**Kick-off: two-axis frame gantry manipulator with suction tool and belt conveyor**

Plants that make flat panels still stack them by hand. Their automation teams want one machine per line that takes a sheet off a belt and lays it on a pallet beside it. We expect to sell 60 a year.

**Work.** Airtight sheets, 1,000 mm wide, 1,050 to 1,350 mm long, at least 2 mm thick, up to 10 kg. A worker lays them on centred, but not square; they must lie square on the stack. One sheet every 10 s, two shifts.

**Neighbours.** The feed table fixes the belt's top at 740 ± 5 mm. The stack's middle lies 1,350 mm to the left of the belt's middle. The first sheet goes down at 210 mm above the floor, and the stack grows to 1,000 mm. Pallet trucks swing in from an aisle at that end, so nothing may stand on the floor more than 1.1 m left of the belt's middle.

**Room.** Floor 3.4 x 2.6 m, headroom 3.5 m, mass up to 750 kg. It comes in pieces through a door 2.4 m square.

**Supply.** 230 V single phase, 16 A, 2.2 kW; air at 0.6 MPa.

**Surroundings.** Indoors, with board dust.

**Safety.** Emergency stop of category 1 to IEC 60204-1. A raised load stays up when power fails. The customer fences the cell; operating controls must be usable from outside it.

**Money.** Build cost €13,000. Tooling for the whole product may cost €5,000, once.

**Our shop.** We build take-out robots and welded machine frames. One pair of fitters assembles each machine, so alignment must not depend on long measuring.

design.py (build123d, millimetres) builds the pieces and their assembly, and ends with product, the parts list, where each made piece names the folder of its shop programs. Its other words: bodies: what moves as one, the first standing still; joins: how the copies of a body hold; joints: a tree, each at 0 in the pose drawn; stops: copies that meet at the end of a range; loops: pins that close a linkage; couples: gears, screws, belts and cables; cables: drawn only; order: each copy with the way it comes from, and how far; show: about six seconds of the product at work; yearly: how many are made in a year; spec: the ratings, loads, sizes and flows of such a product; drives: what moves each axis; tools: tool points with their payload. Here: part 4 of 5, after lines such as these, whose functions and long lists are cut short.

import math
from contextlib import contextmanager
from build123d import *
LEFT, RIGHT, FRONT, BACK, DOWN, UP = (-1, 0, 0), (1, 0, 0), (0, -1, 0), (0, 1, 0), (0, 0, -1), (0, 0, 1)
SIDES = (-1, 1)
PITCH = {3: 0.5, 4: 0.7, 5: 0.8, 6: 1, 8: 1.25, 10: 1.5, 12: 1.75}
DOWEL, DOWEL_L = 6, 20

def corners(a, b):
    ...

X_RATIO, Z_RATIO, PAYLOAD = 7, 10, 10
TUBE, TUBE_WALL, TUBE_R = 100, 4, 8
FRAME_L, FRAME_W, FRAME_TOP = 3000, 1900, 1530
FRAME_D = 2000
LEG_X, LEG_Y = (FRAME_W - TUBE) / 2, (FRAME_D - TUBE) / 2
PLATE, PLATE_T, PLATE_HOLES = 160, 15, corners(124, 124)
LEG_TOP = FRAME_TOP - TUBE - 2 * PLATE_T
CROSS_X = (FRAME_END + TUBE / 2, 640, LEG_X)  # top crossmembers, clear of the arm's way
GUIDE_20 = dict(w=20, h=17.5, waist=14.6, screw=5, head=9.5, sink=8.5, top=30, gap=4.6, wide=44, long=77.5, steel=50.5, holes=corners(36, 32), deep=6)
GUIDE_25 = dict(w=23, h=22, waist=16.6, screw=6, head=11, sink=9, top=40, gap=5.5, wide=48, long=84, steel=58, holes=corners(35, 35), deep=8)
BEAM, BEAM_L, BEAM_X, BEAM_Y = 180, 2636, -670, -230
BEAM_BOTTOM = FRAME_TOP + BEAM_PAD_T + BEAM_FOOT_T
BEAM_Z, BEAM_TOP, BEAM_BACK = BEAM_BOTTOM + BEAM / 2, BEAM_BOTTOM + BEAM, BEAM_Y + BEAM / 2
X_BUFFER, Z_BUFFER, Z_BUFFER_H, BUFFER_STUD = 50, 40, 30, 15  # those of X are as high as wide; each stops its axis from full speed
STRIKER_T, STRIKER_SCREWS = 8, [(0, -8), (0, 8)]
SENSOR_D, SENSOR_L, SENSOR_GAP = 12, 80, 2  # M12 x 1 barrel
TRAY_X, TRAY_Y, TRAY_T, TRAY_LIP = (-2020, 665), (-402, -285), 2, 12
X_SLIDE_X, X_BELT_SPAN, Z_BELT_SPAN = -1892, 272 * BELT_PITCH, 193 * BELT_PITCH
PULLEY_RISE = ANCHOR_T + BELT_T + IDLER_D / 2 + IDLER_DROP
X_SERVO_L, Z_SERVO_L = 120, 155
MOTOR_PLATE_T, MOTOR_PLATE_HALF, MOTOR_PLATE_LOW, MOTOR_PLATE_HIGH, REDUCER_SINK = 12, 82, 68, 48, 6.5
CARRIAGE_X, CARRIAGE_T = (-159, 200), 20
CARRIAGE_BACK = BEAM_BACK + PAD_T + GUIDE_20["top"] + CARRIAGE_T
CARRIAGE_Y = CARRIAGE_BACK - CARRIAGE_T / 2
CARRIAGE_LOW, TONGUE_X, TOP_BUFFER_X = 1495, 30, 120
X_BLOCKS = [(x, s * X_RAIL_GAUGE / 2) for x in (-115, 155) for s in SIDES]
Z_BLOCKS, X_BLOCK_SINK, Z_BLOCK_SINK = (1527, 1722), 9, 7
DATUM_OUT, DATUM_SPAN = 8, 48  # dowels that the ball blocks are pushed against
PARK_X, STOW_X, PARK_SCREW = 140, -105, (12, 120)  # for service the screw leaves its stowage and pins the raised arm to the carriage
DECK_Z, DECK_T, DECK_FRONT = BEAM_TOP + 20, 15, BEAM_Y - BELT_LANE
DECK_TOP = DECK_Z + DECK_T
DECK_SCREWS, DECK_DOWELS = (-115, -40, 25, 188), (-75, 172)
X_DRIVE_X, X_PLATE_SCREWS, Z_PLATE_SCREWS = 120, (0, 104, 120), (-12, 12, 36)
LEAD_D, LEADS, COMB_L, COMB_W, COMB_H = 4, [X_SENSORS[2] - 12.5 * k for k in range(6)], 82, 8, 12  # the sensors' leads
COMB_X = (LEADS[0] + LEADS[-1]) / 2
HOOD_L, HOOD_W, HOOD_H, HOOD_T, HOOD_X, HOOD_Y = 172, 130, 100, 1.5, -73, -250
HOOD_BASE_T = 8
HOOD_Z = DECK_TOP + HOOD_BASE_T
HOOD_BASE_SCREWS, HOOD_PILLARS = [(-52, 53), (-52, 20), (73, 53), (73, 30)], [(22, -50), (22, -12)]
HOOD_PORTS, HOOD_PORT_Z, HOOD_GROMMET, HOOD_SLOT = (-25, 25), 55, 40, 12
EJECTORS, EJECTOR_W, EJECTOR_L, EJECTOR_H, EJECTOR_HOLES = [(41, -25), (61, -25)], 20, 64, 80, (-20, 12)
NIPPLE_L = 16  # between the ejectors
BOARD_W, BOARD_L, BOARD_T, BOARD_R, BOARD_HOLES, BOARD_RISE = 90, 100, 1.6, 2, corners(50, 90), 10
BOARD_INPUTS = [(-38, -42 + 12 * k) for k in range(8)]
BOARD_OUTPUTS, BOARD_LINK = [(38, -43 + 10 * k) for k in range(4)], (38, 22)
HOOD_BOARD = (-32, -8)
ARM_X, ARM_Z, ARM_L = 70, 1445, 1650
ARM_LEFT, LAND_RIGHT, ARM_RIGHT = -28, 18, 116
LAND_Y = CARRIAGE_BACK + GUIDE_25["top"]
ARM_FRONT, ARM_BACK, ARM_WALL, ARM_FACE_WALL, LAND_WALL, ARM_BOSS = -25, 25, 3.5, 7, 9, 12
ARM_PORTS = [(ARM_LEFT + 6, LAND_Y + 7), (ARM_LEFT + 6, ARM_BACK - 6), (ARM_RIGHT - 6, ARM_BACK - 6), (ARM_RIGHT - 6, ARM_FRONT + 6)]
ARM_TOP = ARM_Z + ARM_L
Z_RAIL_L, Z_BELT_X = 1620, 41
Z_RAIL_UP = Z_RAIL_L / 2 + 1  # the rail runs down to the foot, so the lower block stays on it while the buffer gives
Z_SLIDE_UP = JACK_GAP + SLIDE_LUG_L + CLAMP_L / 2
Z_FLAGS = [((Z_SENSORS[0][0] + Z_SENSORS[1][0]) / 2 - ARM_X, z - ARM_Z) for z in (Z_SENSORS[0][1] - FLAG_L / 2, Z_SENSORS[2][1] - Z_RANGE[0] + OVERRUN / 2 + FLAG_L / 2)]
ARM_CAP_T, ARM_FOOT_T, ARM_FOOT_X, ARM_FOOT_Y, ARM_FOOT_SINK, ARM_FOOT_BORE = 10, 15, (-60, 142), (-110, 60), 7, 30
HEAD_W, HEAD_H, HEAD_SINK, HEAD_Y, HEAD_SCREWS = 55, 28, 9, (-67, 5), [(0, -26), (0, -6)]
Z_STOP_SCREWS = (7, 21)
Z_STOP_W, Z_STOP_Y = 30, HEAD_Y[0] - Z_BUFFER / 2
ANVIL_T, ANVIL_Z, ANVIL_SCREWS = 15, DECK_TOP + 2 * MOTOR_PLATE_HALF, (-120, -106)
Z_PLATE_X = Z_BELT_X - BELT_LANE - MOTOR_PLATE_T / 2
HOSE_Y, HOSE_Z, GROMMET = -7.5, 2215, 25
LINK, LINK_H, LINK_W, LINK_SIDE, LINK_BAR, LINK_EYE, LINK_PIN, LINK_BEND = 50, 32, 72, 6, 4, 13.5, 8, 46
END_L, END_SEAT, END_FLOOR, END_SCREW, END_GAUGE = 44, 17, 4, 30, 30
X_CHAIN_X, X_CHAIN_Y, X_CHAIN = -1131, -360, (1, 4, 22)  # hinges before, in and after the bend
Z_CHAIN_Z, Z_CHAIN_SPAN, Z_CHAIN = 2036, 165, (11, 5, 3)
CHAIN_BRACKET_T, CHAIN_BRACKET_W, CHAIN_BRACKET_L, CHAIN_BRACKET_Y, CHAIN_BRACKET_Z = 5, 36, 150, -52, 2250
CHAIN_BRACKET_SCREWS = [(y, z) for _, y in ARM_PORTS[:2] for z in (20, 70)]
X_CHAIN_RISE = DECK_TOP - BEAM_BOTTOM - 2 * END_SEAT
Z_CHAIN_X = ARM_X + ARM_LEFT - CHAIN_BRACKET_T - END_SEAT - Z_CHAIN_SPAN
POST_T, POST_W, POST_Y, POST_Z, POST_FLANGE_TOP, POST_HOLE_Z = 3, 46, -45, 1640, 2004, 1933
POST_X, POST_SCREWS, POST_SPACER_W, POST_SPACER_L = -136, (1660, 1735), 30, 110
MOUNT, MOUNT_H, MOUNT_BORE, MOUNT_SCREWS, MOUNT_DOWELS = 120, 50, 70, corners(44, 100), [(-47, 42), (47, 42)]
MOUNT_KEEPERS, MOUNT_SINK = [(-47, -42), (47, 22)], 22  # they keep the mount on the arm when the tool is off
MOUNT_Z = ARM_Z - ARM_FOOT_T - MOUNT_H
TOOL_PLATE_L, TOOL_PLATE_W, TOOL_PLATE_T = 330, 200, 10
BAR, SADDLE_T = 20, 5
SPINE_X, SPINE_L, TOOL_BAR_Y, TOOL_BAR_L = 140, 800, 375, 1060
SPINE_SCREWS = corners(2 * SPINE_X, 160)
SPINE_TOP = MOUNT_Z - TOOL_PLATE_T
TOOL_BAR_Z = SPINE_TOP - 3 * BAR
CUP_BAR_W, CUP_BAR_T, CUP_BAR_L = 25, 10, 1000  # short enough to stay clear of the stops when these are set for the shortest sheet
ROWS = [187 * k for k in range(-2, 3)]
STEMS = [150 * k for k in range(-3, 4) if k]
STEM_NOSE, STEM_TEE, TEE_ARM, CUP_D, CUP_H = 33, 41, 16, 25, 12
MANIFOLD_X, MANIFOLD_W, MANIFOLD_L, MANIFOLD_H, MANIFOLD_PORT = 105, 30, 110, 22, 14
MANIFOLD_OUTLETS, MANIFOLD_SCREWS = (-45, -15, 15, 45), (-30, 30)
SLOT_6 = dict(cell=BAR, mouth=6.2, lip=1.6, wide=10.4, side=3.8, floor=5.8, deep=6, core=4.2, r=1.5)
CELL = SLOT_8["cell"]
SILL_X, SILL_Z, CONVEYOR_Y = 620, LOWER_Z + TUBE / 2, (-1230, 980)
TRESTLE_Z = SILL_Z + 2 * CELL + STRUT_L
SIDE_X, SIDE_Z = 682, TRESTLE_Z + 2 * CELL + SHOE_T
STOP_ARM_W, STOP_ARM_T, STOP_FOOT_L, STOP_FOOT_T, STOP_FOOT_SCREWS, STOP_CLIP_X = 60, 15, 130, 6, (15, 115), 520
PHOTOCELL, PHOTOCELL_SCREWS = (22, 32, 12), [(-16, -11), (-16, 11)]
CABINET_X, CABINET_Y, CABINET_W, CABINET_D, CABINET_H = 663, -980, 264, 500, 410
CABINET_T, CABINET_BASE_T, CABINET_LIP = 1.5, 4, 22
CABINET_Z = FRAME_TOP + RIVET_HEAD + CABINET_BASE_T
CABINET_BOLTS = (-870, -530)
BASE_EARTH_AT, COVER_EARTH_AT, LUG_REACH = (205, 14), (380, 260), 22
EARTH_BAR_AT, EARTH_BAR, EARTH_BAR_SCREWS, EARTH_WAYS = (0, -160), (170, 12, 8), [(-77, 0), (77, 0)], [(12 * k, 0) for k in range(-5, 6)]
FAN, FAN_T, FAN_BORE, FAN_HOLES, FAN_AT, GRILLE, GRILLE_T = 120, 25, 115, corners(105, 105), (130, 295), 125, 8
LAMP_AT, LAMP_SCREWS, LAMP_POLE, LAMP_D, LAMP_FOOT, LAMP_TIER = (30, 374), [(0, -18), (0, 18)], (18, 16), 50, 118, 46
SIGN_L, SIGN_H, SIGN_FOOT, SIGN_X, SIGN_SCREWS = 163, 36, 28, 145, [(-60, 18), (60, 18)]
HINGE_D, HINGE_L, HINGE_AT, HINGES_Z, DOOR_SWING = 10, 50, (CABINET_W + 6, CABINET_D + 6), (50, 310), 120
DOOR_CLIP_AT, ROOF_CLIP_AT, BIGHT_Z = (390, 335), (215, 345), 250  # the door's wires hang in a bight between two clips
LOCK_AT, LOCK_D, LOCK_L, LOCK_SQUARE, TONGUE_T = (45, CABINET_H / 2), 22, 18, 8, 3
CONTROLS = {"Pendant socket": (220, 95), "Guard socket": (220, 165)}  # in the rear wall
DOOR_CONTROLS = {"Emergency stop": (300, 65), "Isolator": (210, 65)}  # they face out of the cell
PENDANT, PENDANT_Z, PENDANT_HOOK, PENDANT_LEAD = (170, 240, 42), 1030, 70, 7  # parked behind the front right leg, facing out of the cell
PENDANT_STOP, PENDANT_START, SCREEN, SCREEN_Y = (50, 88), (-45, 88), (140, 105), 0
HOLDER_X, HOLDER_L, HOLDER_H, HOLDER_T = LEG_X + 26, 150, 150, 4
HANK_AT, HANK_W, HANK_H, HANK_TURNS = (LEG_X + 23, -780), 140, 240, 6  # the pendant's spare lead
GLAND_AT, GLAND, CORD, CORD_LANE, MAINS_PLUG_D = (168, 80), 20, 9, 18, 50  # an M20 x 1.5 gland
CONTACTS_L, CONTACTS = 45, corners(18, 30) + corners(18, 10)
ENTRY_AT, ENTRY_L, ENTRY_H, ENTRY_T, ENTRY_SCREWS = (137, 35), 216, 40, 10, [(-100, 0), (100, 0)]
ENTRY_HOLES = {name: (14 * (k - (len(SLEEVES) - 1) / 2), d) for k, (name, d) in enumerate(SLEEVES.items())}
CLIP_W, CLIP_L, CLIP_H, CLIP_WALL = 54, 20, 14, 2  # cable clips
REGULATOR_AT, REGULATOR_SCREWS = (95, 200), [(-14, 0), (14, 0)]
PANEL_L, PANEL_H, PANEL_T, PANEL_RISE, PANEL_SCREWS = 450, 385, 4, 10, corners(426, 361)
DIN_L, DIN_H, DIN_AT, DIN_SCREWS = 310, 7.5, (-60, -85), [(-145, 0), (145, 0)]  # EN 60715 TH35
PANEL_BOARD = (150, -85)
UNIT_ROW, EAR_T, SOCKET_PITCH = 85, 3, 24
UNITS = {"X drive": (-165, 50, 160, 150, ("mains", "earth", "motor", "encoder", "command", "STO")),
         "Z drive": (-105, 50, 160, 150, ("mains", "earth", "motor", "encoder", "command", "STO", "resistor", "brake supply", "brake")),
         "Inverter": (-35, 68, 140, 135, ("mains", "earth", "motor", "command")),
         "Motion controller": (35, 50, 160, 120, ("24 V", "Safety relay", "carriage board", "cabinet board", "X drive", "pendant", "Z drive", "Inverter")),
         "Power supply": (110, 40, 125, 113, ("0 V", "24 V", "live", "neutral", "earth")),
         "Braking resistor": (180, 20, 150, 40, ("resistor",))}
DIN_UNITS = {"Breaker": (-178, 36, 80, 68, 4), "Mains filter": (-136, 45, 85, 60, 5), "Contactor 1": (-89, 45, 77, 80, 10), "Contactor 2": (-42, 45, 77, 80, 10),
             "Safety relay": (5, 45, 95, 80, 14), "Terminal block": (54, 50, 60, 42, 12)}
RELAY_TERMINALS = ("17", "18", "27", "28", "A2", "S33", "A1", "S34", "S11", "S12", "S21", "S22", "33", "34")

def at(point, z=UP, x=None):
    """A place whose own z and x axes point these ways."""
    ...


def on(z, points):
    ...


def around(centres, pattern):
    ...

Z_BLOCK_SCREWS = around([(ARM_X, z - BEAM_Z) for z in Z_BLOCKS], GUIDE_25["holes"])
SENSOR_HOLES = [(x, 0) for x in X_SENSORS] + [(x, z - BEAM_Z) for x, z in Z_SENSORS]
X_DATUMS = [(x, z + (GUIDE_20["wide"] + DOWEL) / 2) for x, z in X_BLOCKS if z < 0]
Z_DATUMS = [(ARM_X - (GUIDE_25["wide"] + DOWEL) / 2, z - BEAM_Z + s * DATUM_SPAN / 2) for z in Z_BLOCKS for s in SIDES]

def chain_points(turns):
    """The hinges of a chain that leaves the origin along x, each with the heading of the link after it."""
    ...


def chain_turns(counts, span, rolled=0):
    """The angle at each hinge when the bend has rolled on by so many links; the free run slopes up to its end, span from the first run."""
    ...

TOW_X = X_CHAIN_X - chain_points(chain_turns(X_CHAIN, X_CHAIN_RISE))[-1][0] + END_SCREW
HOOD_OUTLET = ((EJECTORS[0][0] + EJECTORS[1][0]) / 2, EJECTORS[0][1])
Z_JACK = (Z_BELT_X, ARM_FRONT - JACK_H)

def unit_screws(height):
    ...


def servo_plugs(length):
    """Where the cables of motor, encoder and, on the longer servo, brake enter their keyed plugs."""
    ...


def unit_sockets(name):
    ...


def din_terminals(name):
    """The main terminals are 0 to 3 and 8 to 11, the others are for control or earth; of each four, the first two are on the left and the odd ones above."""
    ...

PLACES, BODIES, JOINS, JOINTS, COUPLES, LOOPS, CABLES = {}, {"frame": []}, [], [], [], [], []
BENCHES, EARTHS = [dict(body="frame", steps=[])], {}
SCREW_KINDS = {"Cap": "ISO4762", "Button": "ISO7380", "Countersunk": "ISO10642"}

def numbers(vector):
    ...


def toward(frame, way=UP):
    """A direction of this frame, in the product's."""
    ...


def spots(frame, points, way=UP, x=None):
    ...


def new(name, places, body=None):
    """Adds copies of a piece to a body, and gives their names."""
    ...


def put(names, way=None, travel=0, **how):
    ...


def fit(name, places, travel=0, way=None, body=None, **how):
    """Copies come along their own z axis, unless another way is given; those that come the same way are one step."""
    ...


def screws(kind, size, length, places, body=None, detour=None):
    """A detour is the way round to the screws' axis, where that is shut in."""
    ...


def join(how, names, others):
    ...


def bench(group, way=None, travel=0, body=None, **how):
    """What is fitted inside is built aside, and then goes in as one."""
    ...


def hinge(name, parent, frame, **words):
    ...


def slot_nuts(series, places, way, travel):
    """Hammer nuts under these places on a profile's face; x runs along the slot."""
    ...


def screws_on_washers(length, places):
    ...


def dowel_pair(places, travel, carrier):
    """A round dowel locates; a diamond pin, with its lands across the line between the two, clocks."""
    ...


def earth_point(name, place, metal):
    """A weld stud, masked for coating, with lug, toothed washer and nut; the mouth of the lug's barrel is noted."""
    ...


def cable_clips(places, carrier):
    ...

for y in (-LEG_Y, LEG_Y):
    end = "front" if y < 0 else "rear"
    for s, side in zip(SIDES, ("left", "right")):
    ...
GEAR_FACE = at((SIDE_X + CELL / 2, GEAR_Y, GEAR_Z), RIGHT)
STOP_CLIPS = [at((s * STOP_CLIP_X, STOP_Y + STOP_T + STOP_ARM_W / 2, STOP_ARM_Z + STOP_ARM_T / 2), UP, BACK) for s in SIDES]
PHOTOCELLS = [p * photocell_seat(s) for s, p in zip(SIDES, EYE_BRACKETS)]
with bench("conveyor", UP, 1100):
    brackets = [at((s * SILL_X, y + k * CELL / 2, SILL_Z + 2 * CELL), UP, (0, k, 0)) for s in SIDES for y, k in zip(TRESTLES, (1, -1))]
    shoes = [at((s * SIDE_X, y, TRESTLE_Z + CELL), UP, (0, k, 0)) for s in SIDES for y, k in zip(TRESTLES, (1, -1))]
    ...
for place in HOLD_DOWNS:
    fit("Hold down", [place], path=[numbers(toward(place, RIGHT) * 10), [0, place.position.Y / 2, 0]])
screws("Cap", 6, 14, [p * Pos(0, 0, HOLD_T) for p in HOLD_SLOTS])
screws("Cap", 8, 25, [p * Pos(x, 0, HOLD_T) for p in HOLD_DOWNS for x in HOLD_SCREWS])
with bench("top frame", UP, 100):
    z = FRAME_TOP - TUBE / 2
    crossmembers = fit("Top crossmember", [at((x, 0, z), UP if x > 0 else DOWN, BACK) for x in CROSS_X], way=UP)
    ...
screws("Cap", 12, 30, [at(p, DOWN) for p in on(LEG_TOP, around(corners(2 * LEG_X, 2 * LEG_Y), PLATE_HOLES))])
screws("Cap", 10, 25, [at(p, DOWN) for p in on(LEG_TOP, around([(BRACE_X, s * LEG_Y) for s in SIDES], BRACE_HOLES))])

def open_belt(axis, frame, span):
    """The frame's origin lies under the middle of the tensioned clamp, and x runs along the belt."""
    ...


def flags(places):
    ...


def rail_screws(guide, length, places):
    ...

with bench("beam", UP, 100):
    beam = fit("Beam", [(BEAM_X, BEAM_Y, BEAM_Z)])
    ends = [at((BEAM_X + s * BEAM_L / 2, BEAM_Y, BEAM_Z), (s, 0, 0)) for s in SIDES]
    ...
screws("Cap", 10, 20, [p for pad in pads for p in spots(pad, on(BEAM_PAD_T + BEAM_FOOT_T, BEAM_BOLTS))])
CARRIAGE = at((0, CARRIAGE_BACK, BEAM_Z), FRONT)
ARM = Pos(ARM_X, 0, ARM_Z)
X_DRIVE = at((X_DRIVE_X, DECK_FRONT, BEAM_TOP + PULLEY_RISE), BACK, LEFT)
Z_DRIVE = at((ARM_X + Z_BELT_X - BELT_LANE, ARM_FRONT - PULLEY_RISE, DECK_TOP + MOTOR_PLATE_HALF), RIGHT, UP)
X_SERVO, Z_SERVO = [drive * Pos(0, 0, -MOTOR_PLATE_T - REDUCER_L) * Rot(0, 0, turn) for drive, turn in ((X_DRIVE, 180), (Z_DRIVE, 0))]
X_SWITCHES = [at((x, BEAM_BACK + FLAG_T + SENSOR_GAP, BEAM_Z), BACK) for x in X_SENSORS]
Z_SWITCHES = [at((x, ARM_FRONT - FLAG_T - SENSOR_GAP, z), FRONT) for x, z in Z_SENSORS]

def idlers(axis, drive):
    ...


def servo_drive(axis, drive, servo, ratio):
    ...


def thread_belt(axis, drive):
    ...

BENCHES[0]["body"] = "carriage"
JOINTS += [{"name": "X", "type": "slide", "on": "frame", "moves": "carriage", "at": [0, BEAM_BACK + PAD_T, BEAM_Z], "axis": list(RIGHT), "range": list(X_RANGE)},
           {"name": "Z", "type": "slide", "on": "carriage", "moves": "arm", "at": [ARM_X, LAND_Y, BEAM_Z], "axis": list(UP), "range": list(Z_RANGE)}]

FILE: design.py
with bench("carriage", BACK, 100):
    fit("Carriage plate", [CARRIAGE])
    datums = spots(CARRIAGE, on(CARRIAGE_T + DATUM_OUT - DOWEL_L, X_DATUMS)) + spots(CARRIAGE, on(DOWEL_L - DATUM_OUT, Z_DATUMS), DOWN)
    strikers = [at((x, CARRIAGE_Y, BEAM_Z), (s, 0, 0)) for x, s in zip(CARRIAGE_X, SIDES)]
    join("press", fit("Dowel", datums, DOWEL_L), ["Carriage plate-1"])
    fit("Striker", strikers, 10)
    screws("Countersunk", 6, 25, [p for striker in strikers for p in spots(striker, on(STRIKER_T, STRIKER_SCREWS))])
    fit("Parking nut", [at((STOW_X, CARRIAGE_BACK, BEAM_Z), BACK)], 20)
    screws("Cap", *PARK_SCREW, [at((STOW_X, CARRIAGE_BACK - CARRIAGE_T + PARK_SCREW[1], BEAM_Z), BACK)])
    fit("Z block", [at((ARM_X, LAND_Y, z), FRONT, UP) for z in Z_BLOCKS], 20, BACK)
    screws("Cap", 6, 20, spots(CARRIAGE, on(CARRIAGE_T - Z_BLOCK_SINK, Z_BLOCK_SCREWS)))
    fit("Z buffer", [at((TOP_BUFFER_X, CARRIAGE_Y, CARRIAGE_LOW), DOWN)], 20)
    fit("Proximity switch", X_SWITCHES + Z_SWITCHES, SENSOR_L)
    fit("Sensor nut", [at((p.position.X, CARRIAGE_BACK, p.position.Z), BACK) for p in X_SWITCHES + Z_SWITCHES], 60)
screws("Cap", 5, 16, spots(CARRIAGE, on(X_BLOCK_SINK, around(X_BLOCKS, GUIDE_20["holes"])), DOWN))

with bench("arm", UP, 400, "arm"):  # it is hoisted by an eye bolt, and hangs on the parking screw until its belt is tensioned
    land, cap = at((ARM_X, LAND_Y, ARM_Z + Z_RAIL_UP), FRONT, UP), Pos(ARM_X, 0, ARM_TOP + ARM_CAP_T)
    bracket = at((ARM_X + ARM_LEFT, 0, CHAIN_BRACKET_Z), LEFT, UP)
    arm = fit("Arm", [ARM])
    fit("Z rail", [land], 30)
    screws("Cap", 6, 25, rail_screws(GUIDE_25, Z_RAIL_L, [land]))
    open_belt("Z", ARM * at((Z_BELT_X, ARM_FRONT, Z_SLIDE_UP), FRONT, UP), Z_BELT_SPAN)
    flags(spots(ARM, [(x, ARM_FRONT, z) for x, z in Z_FLAGS], FRONT, UP))
    fit("Chain bracket", [bracket], 20)
    screws("Button", 4, 12, spots(bracket, [(z, y, CHAIN_BRACKET_T) for y, z in CHAIN_BRACKET_SCREWS]))
    join("snap", fit("Arm grommet", [at((ARM_X + ARM_LEFT, HOSE_Y, HOSE_Z), LEFT)], 30), arm)
    fit("Arm cap", [(ARM_X, 0, ARM_TOP)], 20)
    screws("Countersunk", 6, 25, spots(cap, on(0, ARM_PORTS)))
    fit("Arm head", [cap], 20)
    screws("Cap", 8, 30, spots(cap, on(HEAD_H - HEAD_SINK, HEAD_SCREWS)))
    fit("Stop block", [cap * Pos(0, Z_STOP_Y, 0)], 20, FRONT)
    screws("Cap", 6, 55, spots(cap, [(0, Z_STOP_Y - Z_BUFFER / 2, z) for z in Z_STOP_SCREWS], FRONT))

with bench("deck", FRONT, 500):
    fit("Deck", [(0, 0, DECK_Z)])
    with bench("X drive", FRONT, 80):
        fit("X motor plate", [X_DRIVE])
        servo_drive("X", X_DRIVE, X_SERVO, X_RATIO)
        idlers("X", X_DRIVE)
    screws("Cap", 6, 25, [at((X_DRIVE_X - u, DECK_FRONT - MOTOR_PLATE_T, DECK_Z + DECK_T / 2), FRONT) for u in X_PLATE_SCREWS])
    fit("Z motor plate", [Z_DRIVE], 150, UP)
    screws("Cap", 6, 30, [at((ARM_X + Z_PLATE_X, ARM_FRONT - PULLEY_RISE - v, DECK_Z), DOWN) for v in Z_PLATE_SCREWS])
    fit("Anvil", [(ARM_X, 0, ANVIL_Z)], 20)
    screws("Cap", 6, 25, [(ARM_X + Z_PLATE_X, y, ANVIL_Z + ANVIL_T) for y in ANVIL_SCREWS])
    fit("Z buffer", [(ARM_X, Z_STOP_Y, ANVIL_Z + ANVIL_T)], 20)
dowel_pair([(x, CARRIAGE_Y, DECK_Z - DOWEL_L / 2) for x in DECK_DOWELS], 30, ["Carriage plate-1"])
screws("Cap", 8, 30, [(x, CARRIAGE_Y, DECK_TOP) for x in DECK_SCREWS])
thread_belt("X", X_DRIVE)
servo_drive("Z", Z_DRIVE, Z_SERVO, Z_RATIO)
idlers("Z", Z_DRIVE)
thread_belt("Z", Z_DRIVE)


def io_board(frame):
    fit("Board standoff", spots(frame, on(0, BOARD_HOLES)), 10)
    fit("IO board", [frame * Pos(0, 0, BOARD_RISE)], 20)
    screws("Button", 3, 6, spots(frame, on(BOARD_RISE + BOARD_T, BOARD_HOLES)))


HOOD = Pos(HOOD_X, HOOD_Y, HOOD_Z)
with bench("junction base", UP, 200):
    base = fit("Junction base", [(HOOD_X, HOOD_Y, DECK_TOP)])
    with bench("ejectors", UP, 20):  # the air passes through the right one and a nipple into the left one, whose far port is plugged
        left, right = spots(HOOD, on(0, EJECTORS))
        ejector = fit("Ejector", [left])
        ports = fit("Supply plug", spots(left, [(-EJECTOR_W / 2, 0, HOOD_PORT_Z)], LEFT), 20) + fit("Supply nipple", spots(left, [((EJECTOR_W - NIPPLE_L) / 2, 0, HOOD_PORT_Z)], RIGHT), 20)
        join("press", ports, ejector)  # the push-in ports' collets hold them
        fit("Ejector", [right], 20, RIGHT)
    screws("Cap", 4, 16, [p for place in (left, right) for p in spots(place, [(0, y, -HOOD_BASE_T) for y in EJECTOR_HOLES], DOWN)])
    join("glue", fit("Lead grommet", [(COMB_X, HOOD_Y + (HOOD_W - COMB_W) / 2, HOOD_Z)], 20), base)
screws("Cap", 5, 16, spots(HOOD, on(0, HOOD_BASE_SCREWS)))
io_board(HOOD * Pos(*HOOD_BOARD))
fit("Hood pillar", spots(HOOD, on(0, HOOD_PILLARS)), 10)
with bench("junction hood", UP, 200):
    hood = fit("Junction hood", [HOOD])
    join("snap", fit("Hood grommet", spots(HOOD, on(HOOD_H + HOOD_T, [HOOD_OUTLET])) + spots(HOOD, [(HOOD_L / 2, y, HOOD_PORT_Z) for y in HOOD_PORTS], RIGHT), 10), hood)
screws("Button", 5, 10, spots(HOOD, on(HOOD_H + HOOD_T, HOOD_PILLARS)))

fit("Post spacer", [at((POST_X, CARRIAGE_BACK, POST_Z), BACK, UP)], 150)
post = fit("Chain post", [(Z_CHAIN_X - END_SEAT - POST_T, POST_Y, POST_Z)], 100, BACK)
screws("Cap", 6, 55, [at((POST_X, POST_Y + POST_T, z), BACK) for z in POST_SCREWS])
join("snap", fit("Post grommet", [at((POST_X, POST_Y, POST_HOLE_Z), FRONT)], 10), post)

# Tool

BENCHES[0]["body"] = "arm"
FOOT, TOOL = ARM * Pos(0, 0, -ARM_FOOT_T), Pos(ARM_X, 0, MOUNT_Z)
MANIFOLDS = [TOOL * at((s * MANIFOLD_X, 0, 0), UP, (s, 0, 0)) for s in SIDES]
fit("Arm foot", [FOOT], 30, DOWN)
screws("Cap", 6, 25, spots(FOOT, on(ARM_FOOT_SINK, ARM_PORTS), DOWN), detour=(0, -FRAME_D, 0))
screws("Cap", 8, 40, spots(FOOT, on(0, [Z_JACK]), DOWN))
with bench("tool mount", DOWN, 30):
    mount = fit("Tool mount", [TOOL])
    dowel_pair(spots(TOOL, on(MOUNT_H - DOWEL_L / 2, MOUNT_DOWELS)), 15, mount)
    dowel_pair(spots(TOOL, on(DOWEL_L / 2, MOUNT_DOWELS), DOWN), 15, mount)
screws("Cap", 8, 40, spots(TOOL, on(MOUNT_SINK, MOUNT_KEEPERS), DOWN), detour=(0, -FRAME_D, 0))

with bench("tool", DOWN, 60):
    crossings = [at((ARM_X + x, y, TOOL_BAR_Z), DOWN, BACK) for x, y in corners(2 * SPINE_X, 2 * TOOL_BAR_Y)]
    hangers = [at((ARM_X + x, s * TOOL_BAR_Y, TOOL_BAR_Z), DOWN) for x in ROWS for s in SIDES]
    stems = [Pos(ARM_X + x, y, TOOL_BAR_Z) for x in ROWS for y in STEMS]
    fit("Tool spine", [at((ARM_X + s * SPINE_X, 0, SPINE_TOP - BAR), UP, BACK) for s in SIDES])
    slot_nuts(SLOT_6, spots(TOOL, on(-TOOL_PLATE_T, SPINE_SCREWS), UP, BACK) + [p * Pos(0, 0, -BAR) for p in crossings], BACK, SPINE_L)
    fit("Tool plate", [(ARM_X, 0, SPINE_TOP)], 20)
    screws_on_washers(16, spots(TOOL, on(0, SPINE_SCREWS)))
    fit("Manifold", MANIFOLDS, 20)
    screws("Cap", 4, 30, [p * Pos(0, y, MANIFOLD_H) for p in MANIFOLDS for y in MANIFOLD_SCREWS])
    fit("Tool bar", [(ARM_X, s * TOOL_BAR_Y, TOOL_BAR_Z + BAR / 2) for s in SIDES], 20, DOWN)
    slot_nuts(SLOT_6, hangers, RIGHT, TOOL_BAR_L)
    fit("Saddle", crossings, 10)
    screws("Cap", 5, 30, [p * Pos(0, 0, SADDLE_T) for p in crossings])
    fit("Cup bar", [at((ARM_X + x, 0, TOOL_BAR_Z), UP, BACK) for x in ROWS], 20, DOWN)
    screws_on_washers(16, [p * Pos(0, 0, CUP_BAR_T) for p in hangers])
    stem_names = fit("Cup stem", stems, 140)
    fit("Suction cup", [p * Pos(0, 0, -STEM_NOSE) for p in stems], 10, DOWN)
    for k, way in ((0, FRONT), (len(STEMS) - 1, BACK)):
        plugs = [p * at(Vector(way) * TEE_ARM + Vector(0, 0, STEM_TEE), way) for p in stems[k::len(STEMS)]]
        join("press", fit("Port plug", plugs, 20), stem_names[k::len(STEMS)])  # the tees' collets hold them
screws("Cap", 8, 75, spots(TOOL, on(-TOOL_PLATE_T, MOUNT_SCREWS), DOWN), detour=(0, -FRAME_D, 0))

# Cable chains; each link is a body on a hinge

BENCHES[0]["body"] = "frame"
CHAINS = {"X": dict(frame=at((X_CHAIN_X, X_CHAIN_Y, BEAM_BOTTOM + END_SEAT), BACK, LEFT), counts=X_CHAIN, span=X_CHAIN_RISE, fixed="frame", moving="carriage", sheet=TRAY_T, screw=12),
          "Z": dict(frame=at((Z_CHAIN_X, 0, Z_CHAIN_Z), BACK, UP), counts=Z_CHAIN, span=Z_CHAIN_SPAN, fixed="carriage", moving="arm", sheet=POST_T, screw=8)}

for axis, chain in CHAINS.items():
    turns = chain_turns(chain["counts"], chain["span"])
    places = [chain["frame"] * Location((x, y), heading) for x, y, heading in chain_points(turns)]
    bodies = [chain["fixed"], *(f"{axis} chain {k}" for k in range(1, len(turns))), chain["moving"]]
    chain.update(links=list(zip(bodies[1:-1], places)), end=places[-1], hinges={})
    for name, place, body, s, length in (("Chain fixed end", chain["frame"], chain["fixed"], -1, 12), ("Chain moving end", places[-1], chain["moving"], 1, chain["screw"])):
        fit(name, [place], 40, toward(place, BACK), body)
        screws("Button", 4, length, spots(place, [(s * END_SCREW, END_FLOOR - END_SEAT, k * END_GAUGE / 2) for k in SIDES], BACK), body)
    fit("Lock nut M4", spots(chain["frame"], [(-END_SCREW, -END_SEAT - chain["sheet"], k * END_GAUGE / 2) for k in SIDES], FRONT), 10, body=chain["fixed"])
    for body, place in chain["links"]:
        fit("Chain link", [place], body=body, in_place="threaded")  # the links come clipped together, and the chain is clipped into its ends
    outward = 1 if chain["fixed"] == "carriage" else -1  # the hinges are counted from the carriage, and the last pin closes the loop
    for k in range(len(turns))[::outward]:
        parent, body = bodies[k:k + 2][::outward]
        if body in (chain["fixed"], chain["moving"]):
            LOOPS.append({"between": [parent, body], "at": numbers(places[k].position), "axis": list(BACK)})
        else:
            hinge(body, parent, places[k] * at((0, 0, 0), (0, 0, outward)), range=[round(-1 - turns[k], 2), round(LINK_BEND - turns[k], 2)], limp=True)
            chain["hinges"][body] = k

# Cabinet

CABINET = Pos(CABINET_X, CABINET_Y, CABINET_Z)
FRONT_WALL, REAR_WALL, COVER = CABINET * at((0, 0, 0), FRONT), CABINET * at((0, CABINET_D, 0), FRONT), CABINET * at((CABINET_W, 0, 0), RIGHT)
PANEL = CABINET * at((PANEL_RISE + PANEL_T, CABINET_D / 2, CABINET_H / 2), RIGHT)
ENTRY, REGULATOR, CORD_ENTRY = spots(REAR_WALL, on(0, (ENTRY_AT, REGULATOR_AT, GLAND_AT)), DOWN, LEFT)
DEVICES = dict(zip(CONTROLS, spots(REAR_WALL, on(0, CONTROLS.values()), DOWN, LEFT)))
DEVICES.update(zip(DOOR_CONTROLS, spots(COVER, on(CABINET_T, DOOR_CONTROLS.values()))))
DOOR_HINGES, LOCK = [CABINET * Pos(*HINGE_AT, z) for z in HINGES_Z], COVER * Pos(*LOCK_AT, CABINET_T)


def through_wall(outer, inner, place):
    fit(outer, [place], 20)
    fit(inner, [place * Pos(0, 0, -CABINET_T)], path=[numbers(toward(place, DOWN) * 30), [CABINET_W, 0, 0]])


with bench("cabinet", UP, 100):
    lamp, sign = FRONT_WALL * Pos(*LAMP_AT), CABINET * Pos(SIGN_X, 0, CABINET_H + CABINET_T)
    shell = fit("Cabinet shell", [CABINET])
    join("weld", fit("Hinge pin", DOOR_HINGES, 20, BACK), shell)
    join("press", fit("Panel standoff", spots(PANEL, on(-PANEL_T - PANEL_RISE, PANEL_SCREWS)), 15, LEFT), shell)
    with bench("cabinet roof", UP, 20):
        roof = join("weld", fit("Cabinet roof", [CABINET * Pos(0, 0, CABINET_H)]), shell)
        join("press", fit("Clinch nut", spots(sign, on(-CABINET_T, SIGN_SCREWS), DOWN), 10), roof)
    with bench("cabinet base", DOWN, 30):
        earth_point("cabinet", CABINET * at((*BASE_EARTH_AT, 0), UP, BACK), join("weld", fit("Cabinet base", [CABINET]), shell))
    fit("Name plate", [sign], 20)
    screws("Button", 4, 8, spots(sign, on(CABINET_T, SIGN_SCREWS)))
    tiers = spots(lamp, [(LAMP_POLE[0], LAMP_FOOT + k * LAMP_TIER, LAMP_POLE[1]) for k in range(3)], BACK)
    put(new("Tower light", [lamp]) + [new(f"{colour} lamp", [p])[0] for colour, p in zip(("Green", "Amber", "Red"), tiers)], FRONT, 20)
    fit("Cable entry", [ENTRY], 20)
    fit("Air regulator", [REGULATOR], 20)
    for place, holes, length in ((lamp, LAMP_SCREWS, 8), (ENTRY, ENTRY_SCREWS, 10), (REGULATOR, REGULATOR_SCREWS, 8)):
        screws("Button", 4, length, spots(place, on(-CABINET_T, holes), DOWN), detour=(CABINET_W, 0, 0))
    with bench("mounting panel", RIGHT, 300):
        fit("Mounting panel", [PANEL * Pos(0, 0, -PANEL_T)])
        fit("Earth bar", [PANEL * Pos(*EARTH_BAR_AT)], 10)
        screws("Button", 4, 12, spots(PANEL, on(EARTH_BAR[2], around([EARTH_BAR_AT], EARTH_BAR_SCREWS))))
        rail = fit("DIN rail", [PANEL * Pos(*DIN_AT)], 10)
        screws("Button", 4, 8, spots(PANEL, on(1, around([DIN_AT], DIN_SCREWS))))
        for name, (x, *_) in DIN_UNITS.items():
            join("snap", fit(name.rstrip(" 12"), [PANEL * Pos(x, DIN_AT[1], DIN_H)], 100), rail)
        io_board(PANEL * Pos(*PANEL_BOARD))
        for name, (x, _, height, *_) in UNITS.items():
            fit(name, [PANEL * Pos(x, UNIT_ROW)], 160)
            screws("Button", 4, 8, spots(PANEL, on(EAR_T, around([(x, UNIT_ROW)], unit_screws(height)))))
    screws("Button", 5, 12, spots(PANEL, on(0, PANEL_SCREWS)))
    join("glue", fit("Cable clip", [CABINET * at((*ROOF_CLIP_AT, CABINET_H), DOWN)], path=[[0, 0, -20], [CABINET_W, 0, 0]]), roof)
    through_wall("Cable gland", "Gland nut", CORD_ENTRY)
    for name in CONTROLS:
        through_wall(name, f"{name} contacts", DEVICES[name])
    fit("Fan", [FRONT_WALL * at((*FAN_AT, -CABINET_T), DOWN)], path=[[0, FAN_T, 0], [CABINET_W, 0, 0]])
    fit("Fan grille", [FRONT_WALL * Pos(*FAN_AT)], 60)
    screws("Button", 4, 20, spots(FRONT_WALL, on(GRILLE_T, around([FAN_AT], FAN_HOLES))))
screws("Cap", 8, 25, [(x, y, CABINET_Z) for x in CROSS_X[1:] for y in CABINET_BOLTS])
with bench("cabinet door", body="door", path=[[0, 0, 20], [0, 13, 0], [120, 0, 0]]):
    cover = fit("Cabinet cover", [COVER])
    join("weld", fit("Hinge socket", DOOR_HINGES, 20, RIGHT), cover)
    earth_point("cover", COVER * at((*COVER_EARTH_AT, 0), DOWN, LEFT), cover)
    cable_clips([COVER * at((*DOOR_CLIP_AT, 0), DOWN, BACK)], cover)
    for name in DOOR_CONTROLS:
        fit(name, [DEVICES[name]], 20)
        fit(f"{name} contacts", [DEVICES[name] * Pos(0, 0, -CABINET_T)], 20, LEFT)
    lock = put(new("Door lock", [LOCK]) + new("Lock insert", [LOCK], "door lock"), RIGHT, 30)
    fit("Lock ring", [LOCK * at((0, 0, -CABINET_T), DOWN)], 30)
    fit("Lock tongue", [LOCK], 30, LEFT, "door lock")
    screws("Button", 5, 10, [LOCK * at((0, 0, -LOCK_L - 0.1 - TONGUE_T), DOWN)], "door lock")
hinge("door", "frame", DOOR_HINGES[0], range=[0, DOOR_SWING], after={"door lock": 90}, lifts_off=True)
hinge("door lock", "door", LOCK, holds_by=lock)

PENDANT_AT = at((HOLDER_X + HOLDER_T, TUBE / 2 - LEG_Y + PENDANT[0] / 2 + 10, PENDANT_Z), RIGHT)
PENDANT_PLUG = DEVICES["Pendant socket"] * Pos(0, 0, 8)
buttons = [new(name, [PENDANT_AT * Pos(*point, PENDANT[2])])[0] for name, point in (("Pendant stop", PENDANT_STOP), ("Start button", PENDANT_START))]
put(join("rests", new("Pendant", [PENDANT_AT]), holder) + buttons, path=[[0, 0, 35], [100, 0, 0]])
fit("Pendant plug", [PENDANT_PLUG], 20)

MAINS_PLUG = at((LEG_X + CORD_LANE, LEG_Y + TUBE, MAINS_PLUG_D / 2), BACK)  # it lies on the floor behind the rear leg
fit("Mains plug", [MAINS_PLUG], 100, BACK)

# ---------------------------------------------------------------- cables and tubes

BEND = 4.2  # bend radius, in diameters
AIR_LANE, LANES = -24.5, {"X encoder": -15, "X power": -5, "Z power": 3, "Z brake": 9.5, "Z encoder": 17.5, "signals": 25.5}  # across the X chain
DOOR_LANES = iter(range(-20, 21, 5))


def run(body, d, *points):
    """A cable's way along straight lines with rounded corners."""
    points = [Vector(p) for p in points]
    legs = [b - a for a, b in zip(points, points[1:])]
    ways = [leg.normalized() for leg in legs]
    wanted = [0] + [BEND * d * math.tan(math.radians(a.get_angle(b)) / 2) for a, b in zip(ways, ways[1:])] + [0]
    room = [min(1, (leg.length - 1) / max(1, a + b)) for leg, a, b in zip(legs, wanted, wanted[1:])]
    through = [(points[0], ways[0])]
    for k in range(1, len(legs)):
        reach = wanted[k] * min(room[k - 1], room[k])
        through += [(points[k] - ways[k - 1] * reach, ways[k - 1]), (points[k] + ways[k] * reach, ways[k])]
    return [[body, numbers(p), numbers(way)] for p, way in through + [(points[-1], ways[-1])]]


def cable(d, *runs, finish="black rubber"):
    CABLES.append({"d": d, "finish": finish, "through": sum(runs, [])})


def within(frame, *points):
    return [(frame * Pos(*p)).position for p in points]


def out_of(place, reach):
    return within(place, (0, 0, 0), (0, 0, reach))


def in_chain(axis, lane):
    # Each cable is tied to both end brackets; the ties are left out
    return [[body, numbers(*within(place, (LINK / 2, 0, lane))), numbers(toward(place, RIGHT))] for body, place in CHAINS[axis]["links"]]


def socket(name, what, pin=0):
    x, _, _, depth, _ = UNITS[name]
    return PANEL * Pos(x, UNIT_ROW + 4 * pin, depth - 2) * Pos(*unit_sockets(name)[what])


def terminal(name, k):
    return PANEL * Pos(DIN_UNITS[name][0], DIN_AT[1], DIN_H - 4) * Pos(*din_terminals(name)[k])


def relay(name):
    return terminal("Safety relay", RELAY_TERMINALS.index(name))


def contact(name, k):
    return DEVICES[name] * at((*CONTACTS[k], 3 - CONTACTS_L - CABINET_T), DOWN)


def header(board, point):
    return board * Pos(*point, BOARD_RISE + BOARD_T + 1)


def to_front(place, depth):
    """From a terminal in the cabinet to where the wiring runs, so far from the left wall."""
    return out_of(place, abs(CABINET_X + depth - place.position.X) if abs(toward(place).X) > 0.9 else 45)


def jumper(d, a, b, *via, depth=186, finish="black rubber"):
    # A wire in the cabinet, drawn straight from terminal to terminal without its slack and its loom
    depth += 4 * (len(CABLES) % 5)
    cable(d, run("frame", d, *to_front(a, depth), *within(CABINET, *via), *to_front(b, depth)[::-1]), finish=finish)


def door_wire(d, on_door, b, finish):
    """Through the clip on the door, a free bight beside the hinges and the clip under the roof."""
    lane = next(DOOR_LANES)
    x, y, z = CABINET_W - CLIP_H / 2, DOOR_CLIP_AT[0], DOOR_CLIP_AT[1] + lane
    u, v, top = ROOF_CLIP_AT[0] + lane, ROOF_CLIP_AT[1], CABINET_H - CLIP_H / 2
    cable(d, run("door", d, *out_of(on_door, 18), *within(CABINET, (x, y - 60 - lane, z - 40), (x, y - 60 - lane, z), (x, y + 50 + lane, z), (x, y + 50 + lane, BIGHT_Z))),
          run("frame", d, *within(CABINET, (u, v + 35, BIGHT_Z), (u, v + 35, top), (u, v - 35, top), (u, v - 35, top - 45)), *to_front(b, 190)[::-1]), finish=finish)


def from_cabinet(sleeve, start):
    """The diameter of the cable in this sleeve of the entry plate, and its way from a terminal to there."""
    x, d = ENTRY_HOLES[sleeve]
    first, corner = to_front(start, 212)
    inside, outside = within(ENTRY, (x, 0, -25), (x, 0, 38))
    onward = 50 * (corner.Z - inside.Z < 2 * BEND * d)
    return d, [first, corner, Vector(corner.X, corner.Y + onward, inside.Z), inside], outside


CABINET_BOARD, CARRIAGE_BOARD = PANEL * Pos(*PANEL_BOARD), HOOD * Pos(*HOOD_BOARD)
EARTH_TERMINALS = iter(spots(PANEL * Pos(*EARTH_BAR_AT), on(2, EARTH_WAYS)))
CORD_END = CORD_ENTRY * at((0, 0, -8), DOWN)
DRIVES, CONTACTORS = ("X drive", "Z drive", "Inverter"), ("Contactor 1", "Contactor 2")
EARTH_WIRE, CONTROL_WIRE, GREY = "#9ac020 plastic", "dark blue plastic", "grey plastic"

# Mains: live and neutral, and each earth wire to a terminal of its own on the bar
for s, pole, what, colour in ((-1, 0, "live", "brown plastic"), (1, 2, "neutral", "blue plastic")):
    door_wire(3.4, contact("Isolator", pole + 1), CORD_END * Pos(2 * s, -1, 0), colour)
    door_wire(3.4, contact("Isolator", pole), terminal("Breaker", pole + 1), colour)
    for a, b in zip(list(DIN_UNITS)[:3], list(DIN_UNITS)[1:]):
        jumper(3.4, terminal(a, pole), terminal(b, pole + 1), depth=112, finish=colour)
    jumper(3, terminal("Mains filter", pole), socket("Power supply", what), finish=colour)
    feeds = [socket(name, "mains", s) for name in DRIVES]  # twin plugs pass it on from drive to drive
    for a, b in zip([terminal("Contactor 2", pole), *feeds], feeds):
        jumper(3.4, a, b, finish=colour)
door_wire(3.4, EARTHS["cover"], next(EARTH_TERMINALS), EARTH_WIRE)
for place in (EARTHS["cabinet"], terminal("Mains filter", 4), *(socket(name, "earth") for name in (*DRIVES, "Power supply")), CORD_END * Pos(0, 2, 0)):
    jumper(3.4, place, next(EARTH_TERMINALS), finish=EARTH_WIRE)

# 24 V: the terminal block's left side is 0 V
fan_leads = FRONT_WALL * at((FAN_AT[0] + FAN / 2 - 5, FAN_AT[1] - FAN / 3, -CABINET_T - FAN_T), DOWN)
for s, pole, what, coil in ((-1, 0, "0 V", "A2"), (1, 2, "24 V", "A1")):
    for k, place in ((1, socket("Power supply", what)), (0, socket("Motion controller", "24 V", s)), (4, relay(coil)), (5, fan_leads * Pos(0, 2 * s, 0))):
        jumper(2.5, terminal("Terminal block", k + pole), place, finish=CONTROL_WIRE)

# Stop circuit: each channel runs from a test output of the relay through the door's stop button, the pendant's and the guard socket, and back
for n, s, pole, contactor in zip("12", SIDES, (0, 2), CONTACTORS):
    door_wire(2.5, contact("Emergency stop", pole), relay(f"S{n}1"), CONTROL_WIRE)
    door_wire(2.5, contact("Emergency stop", pole + 1), contact("Pendant socket", pole), CONTROL_WIRE)
    jumper(2.5, contact("Pendant socket", pole + 1), contact("Guard socket", pole), finish=CONTROL_WIRE)
    jumper(2.5, contact("Guard socket", pole + 1), relay(f"S{n}2"), finish=CONTROL_WIRE)
    # Its delayed safety contact feeds one contactor's coil and one safe-torque-off input of each servo drive
    for a, b in ((terminal("Terminal block", 10), relay(f"{n}7")), (relay(f"{n}8"), terminal(contactor, 5)), (terminal(contactor, 4), terminal("Terminal block", 8))):
        jumper(2.5, a, b, depth=125, finish=CONTROL_WIRE)
    jumper(2.5, relay(f"{n}8"), socket("Z drive", "STO", s), finish=CONTROL_WIRE)
jumper(2.5, terminal("Terminal block", 9), socket("Z drive", "STO"), finish=CONTROL_WIRE)
for pin in (-1, 0, 1):
    jumper(2.5, socket("Z drive", "STO", pin), socket("X drive", "STO", pin), finish=CONTROL_WIRE)

# Reset: the pendant's start button in series with both mirror contacts; the relay's instant contact is the controller's quick-stop input
for a, b in ((relay("S33"), contact("Pendant socket", 4)), (contact("Pendant socket", 5), terminal("Contactor 1", 7)),
             (terminal("Contactor 1", 6), terminal("Contactor 2", 7)), (terminal("Contactor 2", 6), relay("S34")),
             (socket("Motion controller", "Safety relay", -1), relay("33")), (relay("34"), socket("Motion controller", "Safety relay", 1))):
    jumper(2.5, a, b, finish=CONTROL_WIRE)

# Z brake: its 24 V passes the third poles of both contactors, so a stop closes it whatever the drive does
for a, b in ((terminal("Terminal block", 11), terminal("Contactor 1", 9)), (terminal("Contactor 1", 8), terminal("Contactor 2", 9)),
             (terminal("Contactor 2", 8), socket("Z drive", "brake supply", 1)), (socket("Z drive", "brake supply", -1), terminal("Terminal block", 9))):
    jumper(2.5, a, b, finish=CONTROL_WIRE)

# Signals in the cabinet
for name in DRIVES:
    jumper(4, socket("Motion controller", name), socket(name, "command"), finish=GREY)
jumper(5, socket("Z drive", "resistor"), socket("Braking resistor", "resistor"))
jumper(5, socket("Motion controller", "pendant"), contact("Pendant socket", 6), finish=GREY)
jumper(5, socket("Motion controller", "cabinet board"), header(CABINET_BOARD, BOARD_LINK), finish=GREY)
for k in range(3):
    jumper(2.5, FRONT_WALL * at((*LAMP_AT, 11), DOWN), header(CABINET_BOARD, BOARD_OUTPUTS[k]), (200, 40, LAMP_AT[1] + 3 * k), finish=GREY)

# Through the X chain to the carriage
TOW_Z = CHAINS["X"]["end"].position.Z
CHAIN_EXIT, TRAY_RUN = TOW_X - END_SCREW, X_CHAIN_X + 3 * LINK
x_plugs, z_plugs = [spots(servo, servo_plugs(length), BACK) for servo, length in ((X_SERVO, X_SERVO_L), (Z_SERVO, Z_SERVO_L))]


def to_x_servo(y, plug):
    return [(plug.position.X - 90, y, TOW_Z), *out_of(plug, plug.position.Z - TOW_Z)[::-1]]


def to_z_servo(y, plug, x, reach):
    end, corner = out_of(plug, reach)
    return [(x, y, TOW_Z), (x, y, end.Z), (x, corner.Y, end.Z), corner, end]


def along_tray(d, y, start=TRAY_X[1] - 2 * LINK):
    return [(start, y, BEAM_BOTTOM + d / 2 + 0.5), (TRAY_RUN, y, BEAM_BOTTOM + d / 2 + 0.5), (TRAY_RUN - LINK, y, BEAM_BOTTOM + END_SEAT), (X_CHAIN_X + END_SCREW, y, BEAM_BOTTOM + END_SEAT)]


for name, lane in LANES.items():
    y = X_CHAIN_Y + lane
    start, way = {"X encoder": (socket("X drive", "encoder"), to_x_servo(y, x_plugs[1])), "X power": (socket("X drive", "motor"), to_x_servo(y, x_plugs[0])),
                  "Z power": (socket("Z drive", "motor"), to_z_servo(y, z_plugs[0], 68, 40)), "Z brake": (socket("Z drive", "brake"), to_z_servo(y, z_plugs[2], 61, 47)),
                  "Z encoder": (socket("Z drive", "encoder"), to_z_servo(y, z_plugs[1], 55, 53)),
                  "signals": (socket("Motion controller", "carriage board"), [(38, y, TOW_Z), (38, y, HOOD_Z + 66), *within(HOOD, (118, HOOD_PORTS[1], 66)), *out_of(header(CARRIAGE_BOARD, BOARD_LINK), 50)[::-1]])}[name]
    d, inside, outside = from_cabinet(name, start)
    cable(d, run("frame", d, *inside, (outside.X, y, outside.Z), *along_tray(d, y)), in_chain("X", lane), run("carriage", d, (CHAIN_EXIT, y, TOW_Z), *way))

y, (outlet, corner) = X_CHAIN_Y + AIR_LANE, within(REGULATOR, (30, 0, 28), (84, 0, 28))
port, bend = within(HOOD, (EJECTORS[1][0], HOOD_PORTS[0], HOOD_PORT_Z), (123, HOOD_PORTS[0], HOOD_PORT_Z))
cable(10, run("frame", 10, outlet, corner, *along_tray(10, y, corner.X)), in_chain("X", AIR_LANE),
      run("carriage", 10, (CHAIN_EXIT, y, TOW_Z), (bend.X, y, TOW_Z), (bend.X, y, bend.Z), bend, port), finish="#d98a3a plastic")

# On the carriage: switches, valves and vacuum switches to its board
LEAD_Z, LEAD_Y = HOOD_Z + COMB_H / 2, HOOD_Y + HOOD_W / 2 - 24
leads = [(p.position.X, out_of(p * Pos(0, 0, SENSOR_L), 18)) for p in X_SWITCHES]
for x, p in zip(LEADS[::-2], Z_SWITCHES):
    tail, corner = out_of(p * Pos(0, 0, SENSOR_L), 18)
    leads.append((x, [tail, corner, Vector(x, corner.Y, corner.Z), Vector(x, CARRIAGE_BACK + 8, corner.Z)]))
for (x, way), point in zip(sorted(leads), BOARD_INPUTS[2:]):
    end, corner = out_of(header(CARRIAGE_BOARD, point), 30)
    cable(LEAD_D, run("carriage", LEAD_D, *way, (x, way[-1].Y, LEAD_Z), (x, LEAD_Y, LEAD_Z), (x, LEAD_Y, corner.Z), corner, end))

for k, ejector in enumerate(spots(HOOD, on(EJECTOR_H - 4, EJECTORS))):
    for x, y, point in ((4, -22, BOARD_OUTPUTS[k]), (4, 22, BOARD_OUTPUTS[k + 2]), (-4, -22, BOARD_INPUTS[k])):
        start, corner = out_of(ejector * Pos(x, y, 0), 14 + 4 * k)
        end = header(CARRIAGE_BOARD, point).position
        aside = corner.Y + math.copysign(12, y)
        cable(2, run("carriage", 2, start, corner, (corner.X - 12, aside, corner.Z), (HOOD_X + 10, aside, corner.Z), (end.X, end.Y, end.Z + 25), end), finish=GREY)

# Vacuum: ejectors, Z chain, inside the arm, manifolds, and along each row; the short tubes from tee to tee are drawn as one
for s, ejector, manifold in zip(SIDES, spots(HOOD, on(EJECTOR_H - 10, EJECTORS)), MANIFOLDS):
    start, corner = out_of(ejector, 52)
    lane, end, (inlet,) = 4.3 * s, CHAINS["Z"]["end"].position, within(manifold, (-MANIFOLD_W / 2, 0, MANIFOLD_PORT))
    cable(8, run("carriage", 8, start, corner, (POST_X + 20 + 2 * lane, HOOD_Y + 50, POST_HOLE_Z - 22), (POST_X + lane, POST_Y - 40, POST_HOLE_Z), (POST_X + lane, lane, POST_HOLE_Z), (Z_CHAIN_X, lane, Z_CHAIN_Z)), in_chain("Z", lane),
          run("arm", 8, (end.X, lane, end.Z), (end.X - 10, HOSE_Y + lane, HOSE_Z), (ARM_X + 6, HOSE_Y + lane, HOSE_Z), (ARM_X, HOSE_Y - 2 + lane, inlet.Z), (ARM_X + s * (MOUNT / 2 + 24), 0, inlet.Z), inlet))
    tee_z, first, last = TOOL_BAR_Z + STEM_TEE - MOUNT_Z, STEMS[len(STEMS) // 2] - TEE_ARM, STEMS[-1]
    for y in MANIFOLD_OUTLETS:
        x, k = ROWS[3 if abs(y) > MANIFOLD_W else 4] - MANIFOLD_X, math.copysign(1, y)
        across = [(x, y, MANIFOLD_PORT)] if abs(y) > MANIFOLD_W else [(60, y, MANIFOLD_PORT), (110, y, tee_z - 28), (x, y, tee_z - 28)]
        cable(6, run("arm", 6, *within(manifold, (MANIFOLD_W / 2, y, MANIFOLD_PORT), *across, (x, k * (first - 10), tee_z), (x, k * last, tee_z))), finish="#d8d4cc plastic")
    cable(6, run("arm", 6, *within(manifold, (7, MANIFOLD_L / 2, MANIFOLD_PORT), (7, first - 15, MANIFOLD_PORT), (-MANIFOLD_X, first - 29, tee_z), (-MANIFOLD_X, last, tee_z))), finish="#d8d4cc plastic")

# To the pressure switch, and to the earth studs of frame and beam
d, inside, outside = from_cabinet("pressure switch", header(CABINET_BOARD, BOARD_INPUTS[2]))
cable(d, run("frame", d, *inside, outside, *within(REGULATOR, (-34, -80, 25), (-34, -40, 25))))
for name in ("frame", "beam"):
    d, inside, outside = from_cabinet(f"{name} earth", next(EARTH_TERMINALS))
    end, corner = out_of(EARTHS[name], 50)
    cable(d, run("frame", d, *inside, (outside.X, corner.Y, outside.Z), corner, end), finish=EARTH_WIRE)

# To the conveyor and the mains plug: through the clips on the right crossmember and behind the rear leg
CLIP_Y, CLIP_Z = (FRAME_D + CLIP_H) / 2, FRAME_TOP + CLIP_H / 2


def down_the_leg(outside, lane, z):
    x, past_plates = LEG_X + lane, LEG_Y + PLATE / 2 + CLIP_H
    return [outside + Vector(0, 60, 0), (x, BEAM_Y, CLIP_Z), (x, past_plates, CLIP_Z), (x, past_plates, LEG_TOP - 20), (x, CLIP_Y, LEG_TOP - 110), (x, CLIP_Y, z)]


for name, start, end, lane, finish in (("gearmotor", socket("Inverter", "motor"), GEAR_FACE * Pos(85, -10, -135), 7, "black rubber"),
                                       ("conveyor earth", next(EARTH_TERMINALS), EARTHS["conveyor"], -2, EARTH_WIRE)):
    (d, inside, outside), (x, y, z) = from_cabinet(name, start), end.position
    cable(d, run("frame", d, *inside, *down_the_leg(outside, lane, z), (x, CLIP_Y, z), (x, y, z)), finish=finish)
for k, (s, side, cell, clip) in enumerate(zip(SIDES, ("left", "right"), PHOTOCELLS, STOP_CLIPS)):
    d, inside, outside = from_cabinet(f"{side} photocell", header(CABINET_BOARD, BOARD_INPUTS[k]))
    (end, corner), (held,) = out_of(cell * at((-PHOTOCELL[0], 10, PHOTOCELL[2] / 2), LEFT), 22), within(clip, (0, 0, CLIP_H / 2))
    x, y, z = s * (SIDE_X - 14), CONVEYOR_Y[1] + CLIP_H / 2, TRESTLE_Z + CELL / 2 + 7 * k
    cable(d, run("frame", d, *inside, *down_the_leg(outside, -9 - 7 * k, z), (LEG_X - TUBE, CLIP_Y, z), (SIDE_X + CELL, y, z), (x, y, z), (x, y, SIDE_Z + CELL + 8),
                 (x, held.Y + STOP_FOOT_L, held.Z), (x, held.Y, held.Z), held - Vector(s * 40, 0, 0), corner + Vector(s * 50, 0, 0), corner, end))
end = (MAINS_PLUG * Pos(0, 0, 20)).position
cable(CORD, run("frame", CORD, CORD_END.position, *down_the_leg(CORD_ENTRY.position, CORD_LANE, end.Z), end))

# The pendant's lead: along the right crossmember, and in a hank under it
(start, corner), (end, below) = out_of(PENDANT_PLUG * Pos(0, 0, 30), 45), out_of(PENDANT_AT * at((0, -PENDANT[1] / 2, PENDANT[2] / 2), FRONT), 80)
x, top, (near, far) = (FRAME_W + CLIP_H) / 2, FRAME_TOP - TUBE - CLIP_H / 2, [HANK_AT[1] + s * HANK_W / 2 for s in SIDES]
lanes = [HANK_AT[0] + (PENDANT_LEAD + 0.3) * ((HANK_TURNS - 1) / 2 - k) for k in range(HANK_TURNS)]
hank = [(lane, y, z) for lane in lanes for y, z in ((far, top - HANK_H), (far, top), (near, top), (near, top - HANK_H))][2:-1]
cable(PENDANT_LEAD, run("frame", PENDANT_LEAD, start, corner, (x, corner.Y, corner.Z), (x, corner.Y, FRAME_TOP - TUBE / 2), (x, far + 140, FRAME_TOP - TUBE / 2), (x, far + 70, top - 5),
                        (lanes[0], far, top), *hank, (lanes[-1], near, below.Z), below, end), finish=GREY)

# ---------------------------------------------------------------- work cycle

def chain_pose(axis, rolled):
    """The axis and every hinge of its chain, when the chain's bend has rolled on by so many links."""
    chain = CHAINS[axis]
    home, now = [chain_turns(chain["counts"], chain["span"], k) for k in (0, rolled)]
    travel = -abs(chain_points(now)[-1][0] - chain_points(home)[-1][0])
    return {axis: round(travel, 3), **{body: round(now[k] - home[k], 4) for body, k in chain["hinges"].items()}}


# A sheet lies square against the stops, centred under the tool, which lifts it and stacks it under the overhang while the next one runs in.
PICK, CARRY, LAY, RUN_IN = 5, 15, 10, 46  # beats of each move; an axis rolls one link of its chain a beat
BEAT, FEED, TOUCH = 0.11, 60, 0.2  # seconds, degrees of the conveyor's roller, and the part of a link by which the cups creep on to the sheet
there_and_back = lambda links: [*range(1, links + 1), *range(links - 1, -1, -1)]
PICKING = [*range(1, PICK + 1), PICK + TOUCH, *range(PICK, -1, -1)]
CYCLE = ([(0, k) for k in PICKING] + [(k, 0) for k in there_and_back(CARRY)[:CARRY]]
         + [(CARRY, k) for k in there_and_back(LAY)] + [(k, 0) for k in there_and_back(CARRY)[CARRY:]])
fed = lambda beat: -FEED * min(max(0, beat - len(PICKING)), RUN_IN)
SHOW = [{"move": {**chain_pose("X", x), **chain_pose("Z", -z), "conveyor": fed(beat)}, "seconds": BEAT, "steady": True} for beat, (x, z) in enumerate(CYCLE, 1)]
next(joint for joint in JOINTS if joint["name"] == "Z")["after"] = chain_pose("X", CARRY)  # the whole stroke is used beside the conveyor only

# ---------------------------------------------------------------- pieces

STEEL, SHEET, PLATE_ALLOY, PROFILE_ALLOY = "mild steel S235", "steel DC01", "aluminium 6061-T6", "aluminium 6063-T6"
WHITE, BLACK = "#e6e6ea paint", "black plastic"
MADE = {
    (STEEL, WHITE): "Leg, Long member, Top crossmember, Lower crossmember, Brace, Tube cap, Foot plate, Foot gusset, Leg head, Leg pad, Leg flange, Cross flange, "
                    "Brace plate, Brace pad, Beam pad, Beam, Beam foot, Bulkhead, Rail pad, Buffer lug, Chain post, Chain bracket, Cabinet base, Pendant holder",
    (SHEET, WHITE): "Beam cover, Chain tray, Junction hood, Cabinet shell, Cabinet roof, Cabinet cover",
    (SHEET, "#2f80c8 paint"): "Name plate",
    ("galvanised steel DX51D", "zinc steel"): "Mounting panel",
    (STEEL, "zinc steel"): "Flag, Belt anchor, Belt clamp, End washer, Anvil, Striker, Saddle, Roller tube, Journal, Drive journal, Gearmotor bracket, Splice plate, Photocell bracket",
    (STEEL, "blackened steel"): "Tension slide, Slide clamp, Jack block, Hold down",
    ("steel C45", "blackened steel"): "Idler pin, Idler spacer",
    ("stainless steel 304", "stainless steel 304"): "Slider bed, Stop plate",
    (PLATE_ALLOY, "anodised aluminium"): "Carriage plate, Deck, X motor plate, Z motor plate, Idler, Post spacer, Arm cap, Arm head, Tool plate, Cup bar, Shoe, Bearing block, Cleat, Stop arm, Stop foot",
    (PLATE_ALLOY, "black anodised"): "Junction base, Stop block, Arm foot, Tool mount",
    (PROFILE_ALLOY, "anodised aluminium"): "Arm, Tool spine, Tool bar, Sill, Sill tie, Strut, Trestle bar, Side rail, Bed bar",
    ("PETG", BLACK): "Belt guard, X pulley guard, Z pulley guard",
    ("FR4", "green plastic"): "IO board",
}
PIECES = {name: {"folder": name.lower().replace(" ", "_"), "material": material, "finish": finish} for (material, finish), names in MADE.items() for name in names.split(", ")}
PIECES["Slide clamp"]["folder"] = PIECES["Belt clamp"]["folder"]


def threads(size, points, depth, way=DOWN, male=False, pitch=None):
    return [{"male": male, "d": size, "pitch": pitch or PITCH[size], "from": numbers(p), "to": numbers(Vector(p) + Vector(way) * depth)} for p in points]


def bought(what, *parts):
    """The pieces of one bought unit: name, material, finish, grams, threads."""
    for name, material, finish, grams, *tapped in parts:
        PIECES[name] = {"bought": what, "material": material, "finish": finish, "grams": round(grams, 1), **({"threads": sum(tapped, [])} if tapped else {})}


ORIGIN, BRIGHT, ALLOY = [(0, 0, 0)], ("steel C45", "steel"), (PLATE_ALLOY, "aluminium")
PIECES["Carriage plate"]["threads"] = threads(SENSOR_D, on(CARRIAGE_T, SENSOR_HOLES), CARRIAGE_T, pitch=1)
# Every thread on a shaft, the beam, the carriage, the arm and the tool is set with medium threadlocker
PIECES.update({name: {"bought": f"{SCREW_KINDS[name.split()[0]]} {name.split()[-1]}", "finish": "blackened steel" if name.startswith("Cap") else "zinc steel"} for name in PLACES if " screw M" in name})
PIECES.update({f"Bearing 6002 {ring} ring": {"bought": "BEARING 6002"} for ring in ("inner", "outer")})
bought("self-aligning ball bearing 2205-2RS, 25 x 52 x 18", ("Bearing 2205 inner ring", "bearing steel 100Cr6", "steel", 45), ("Bearing 2205 outer ring", "bearing steel 100Cr6", "steel", 115))
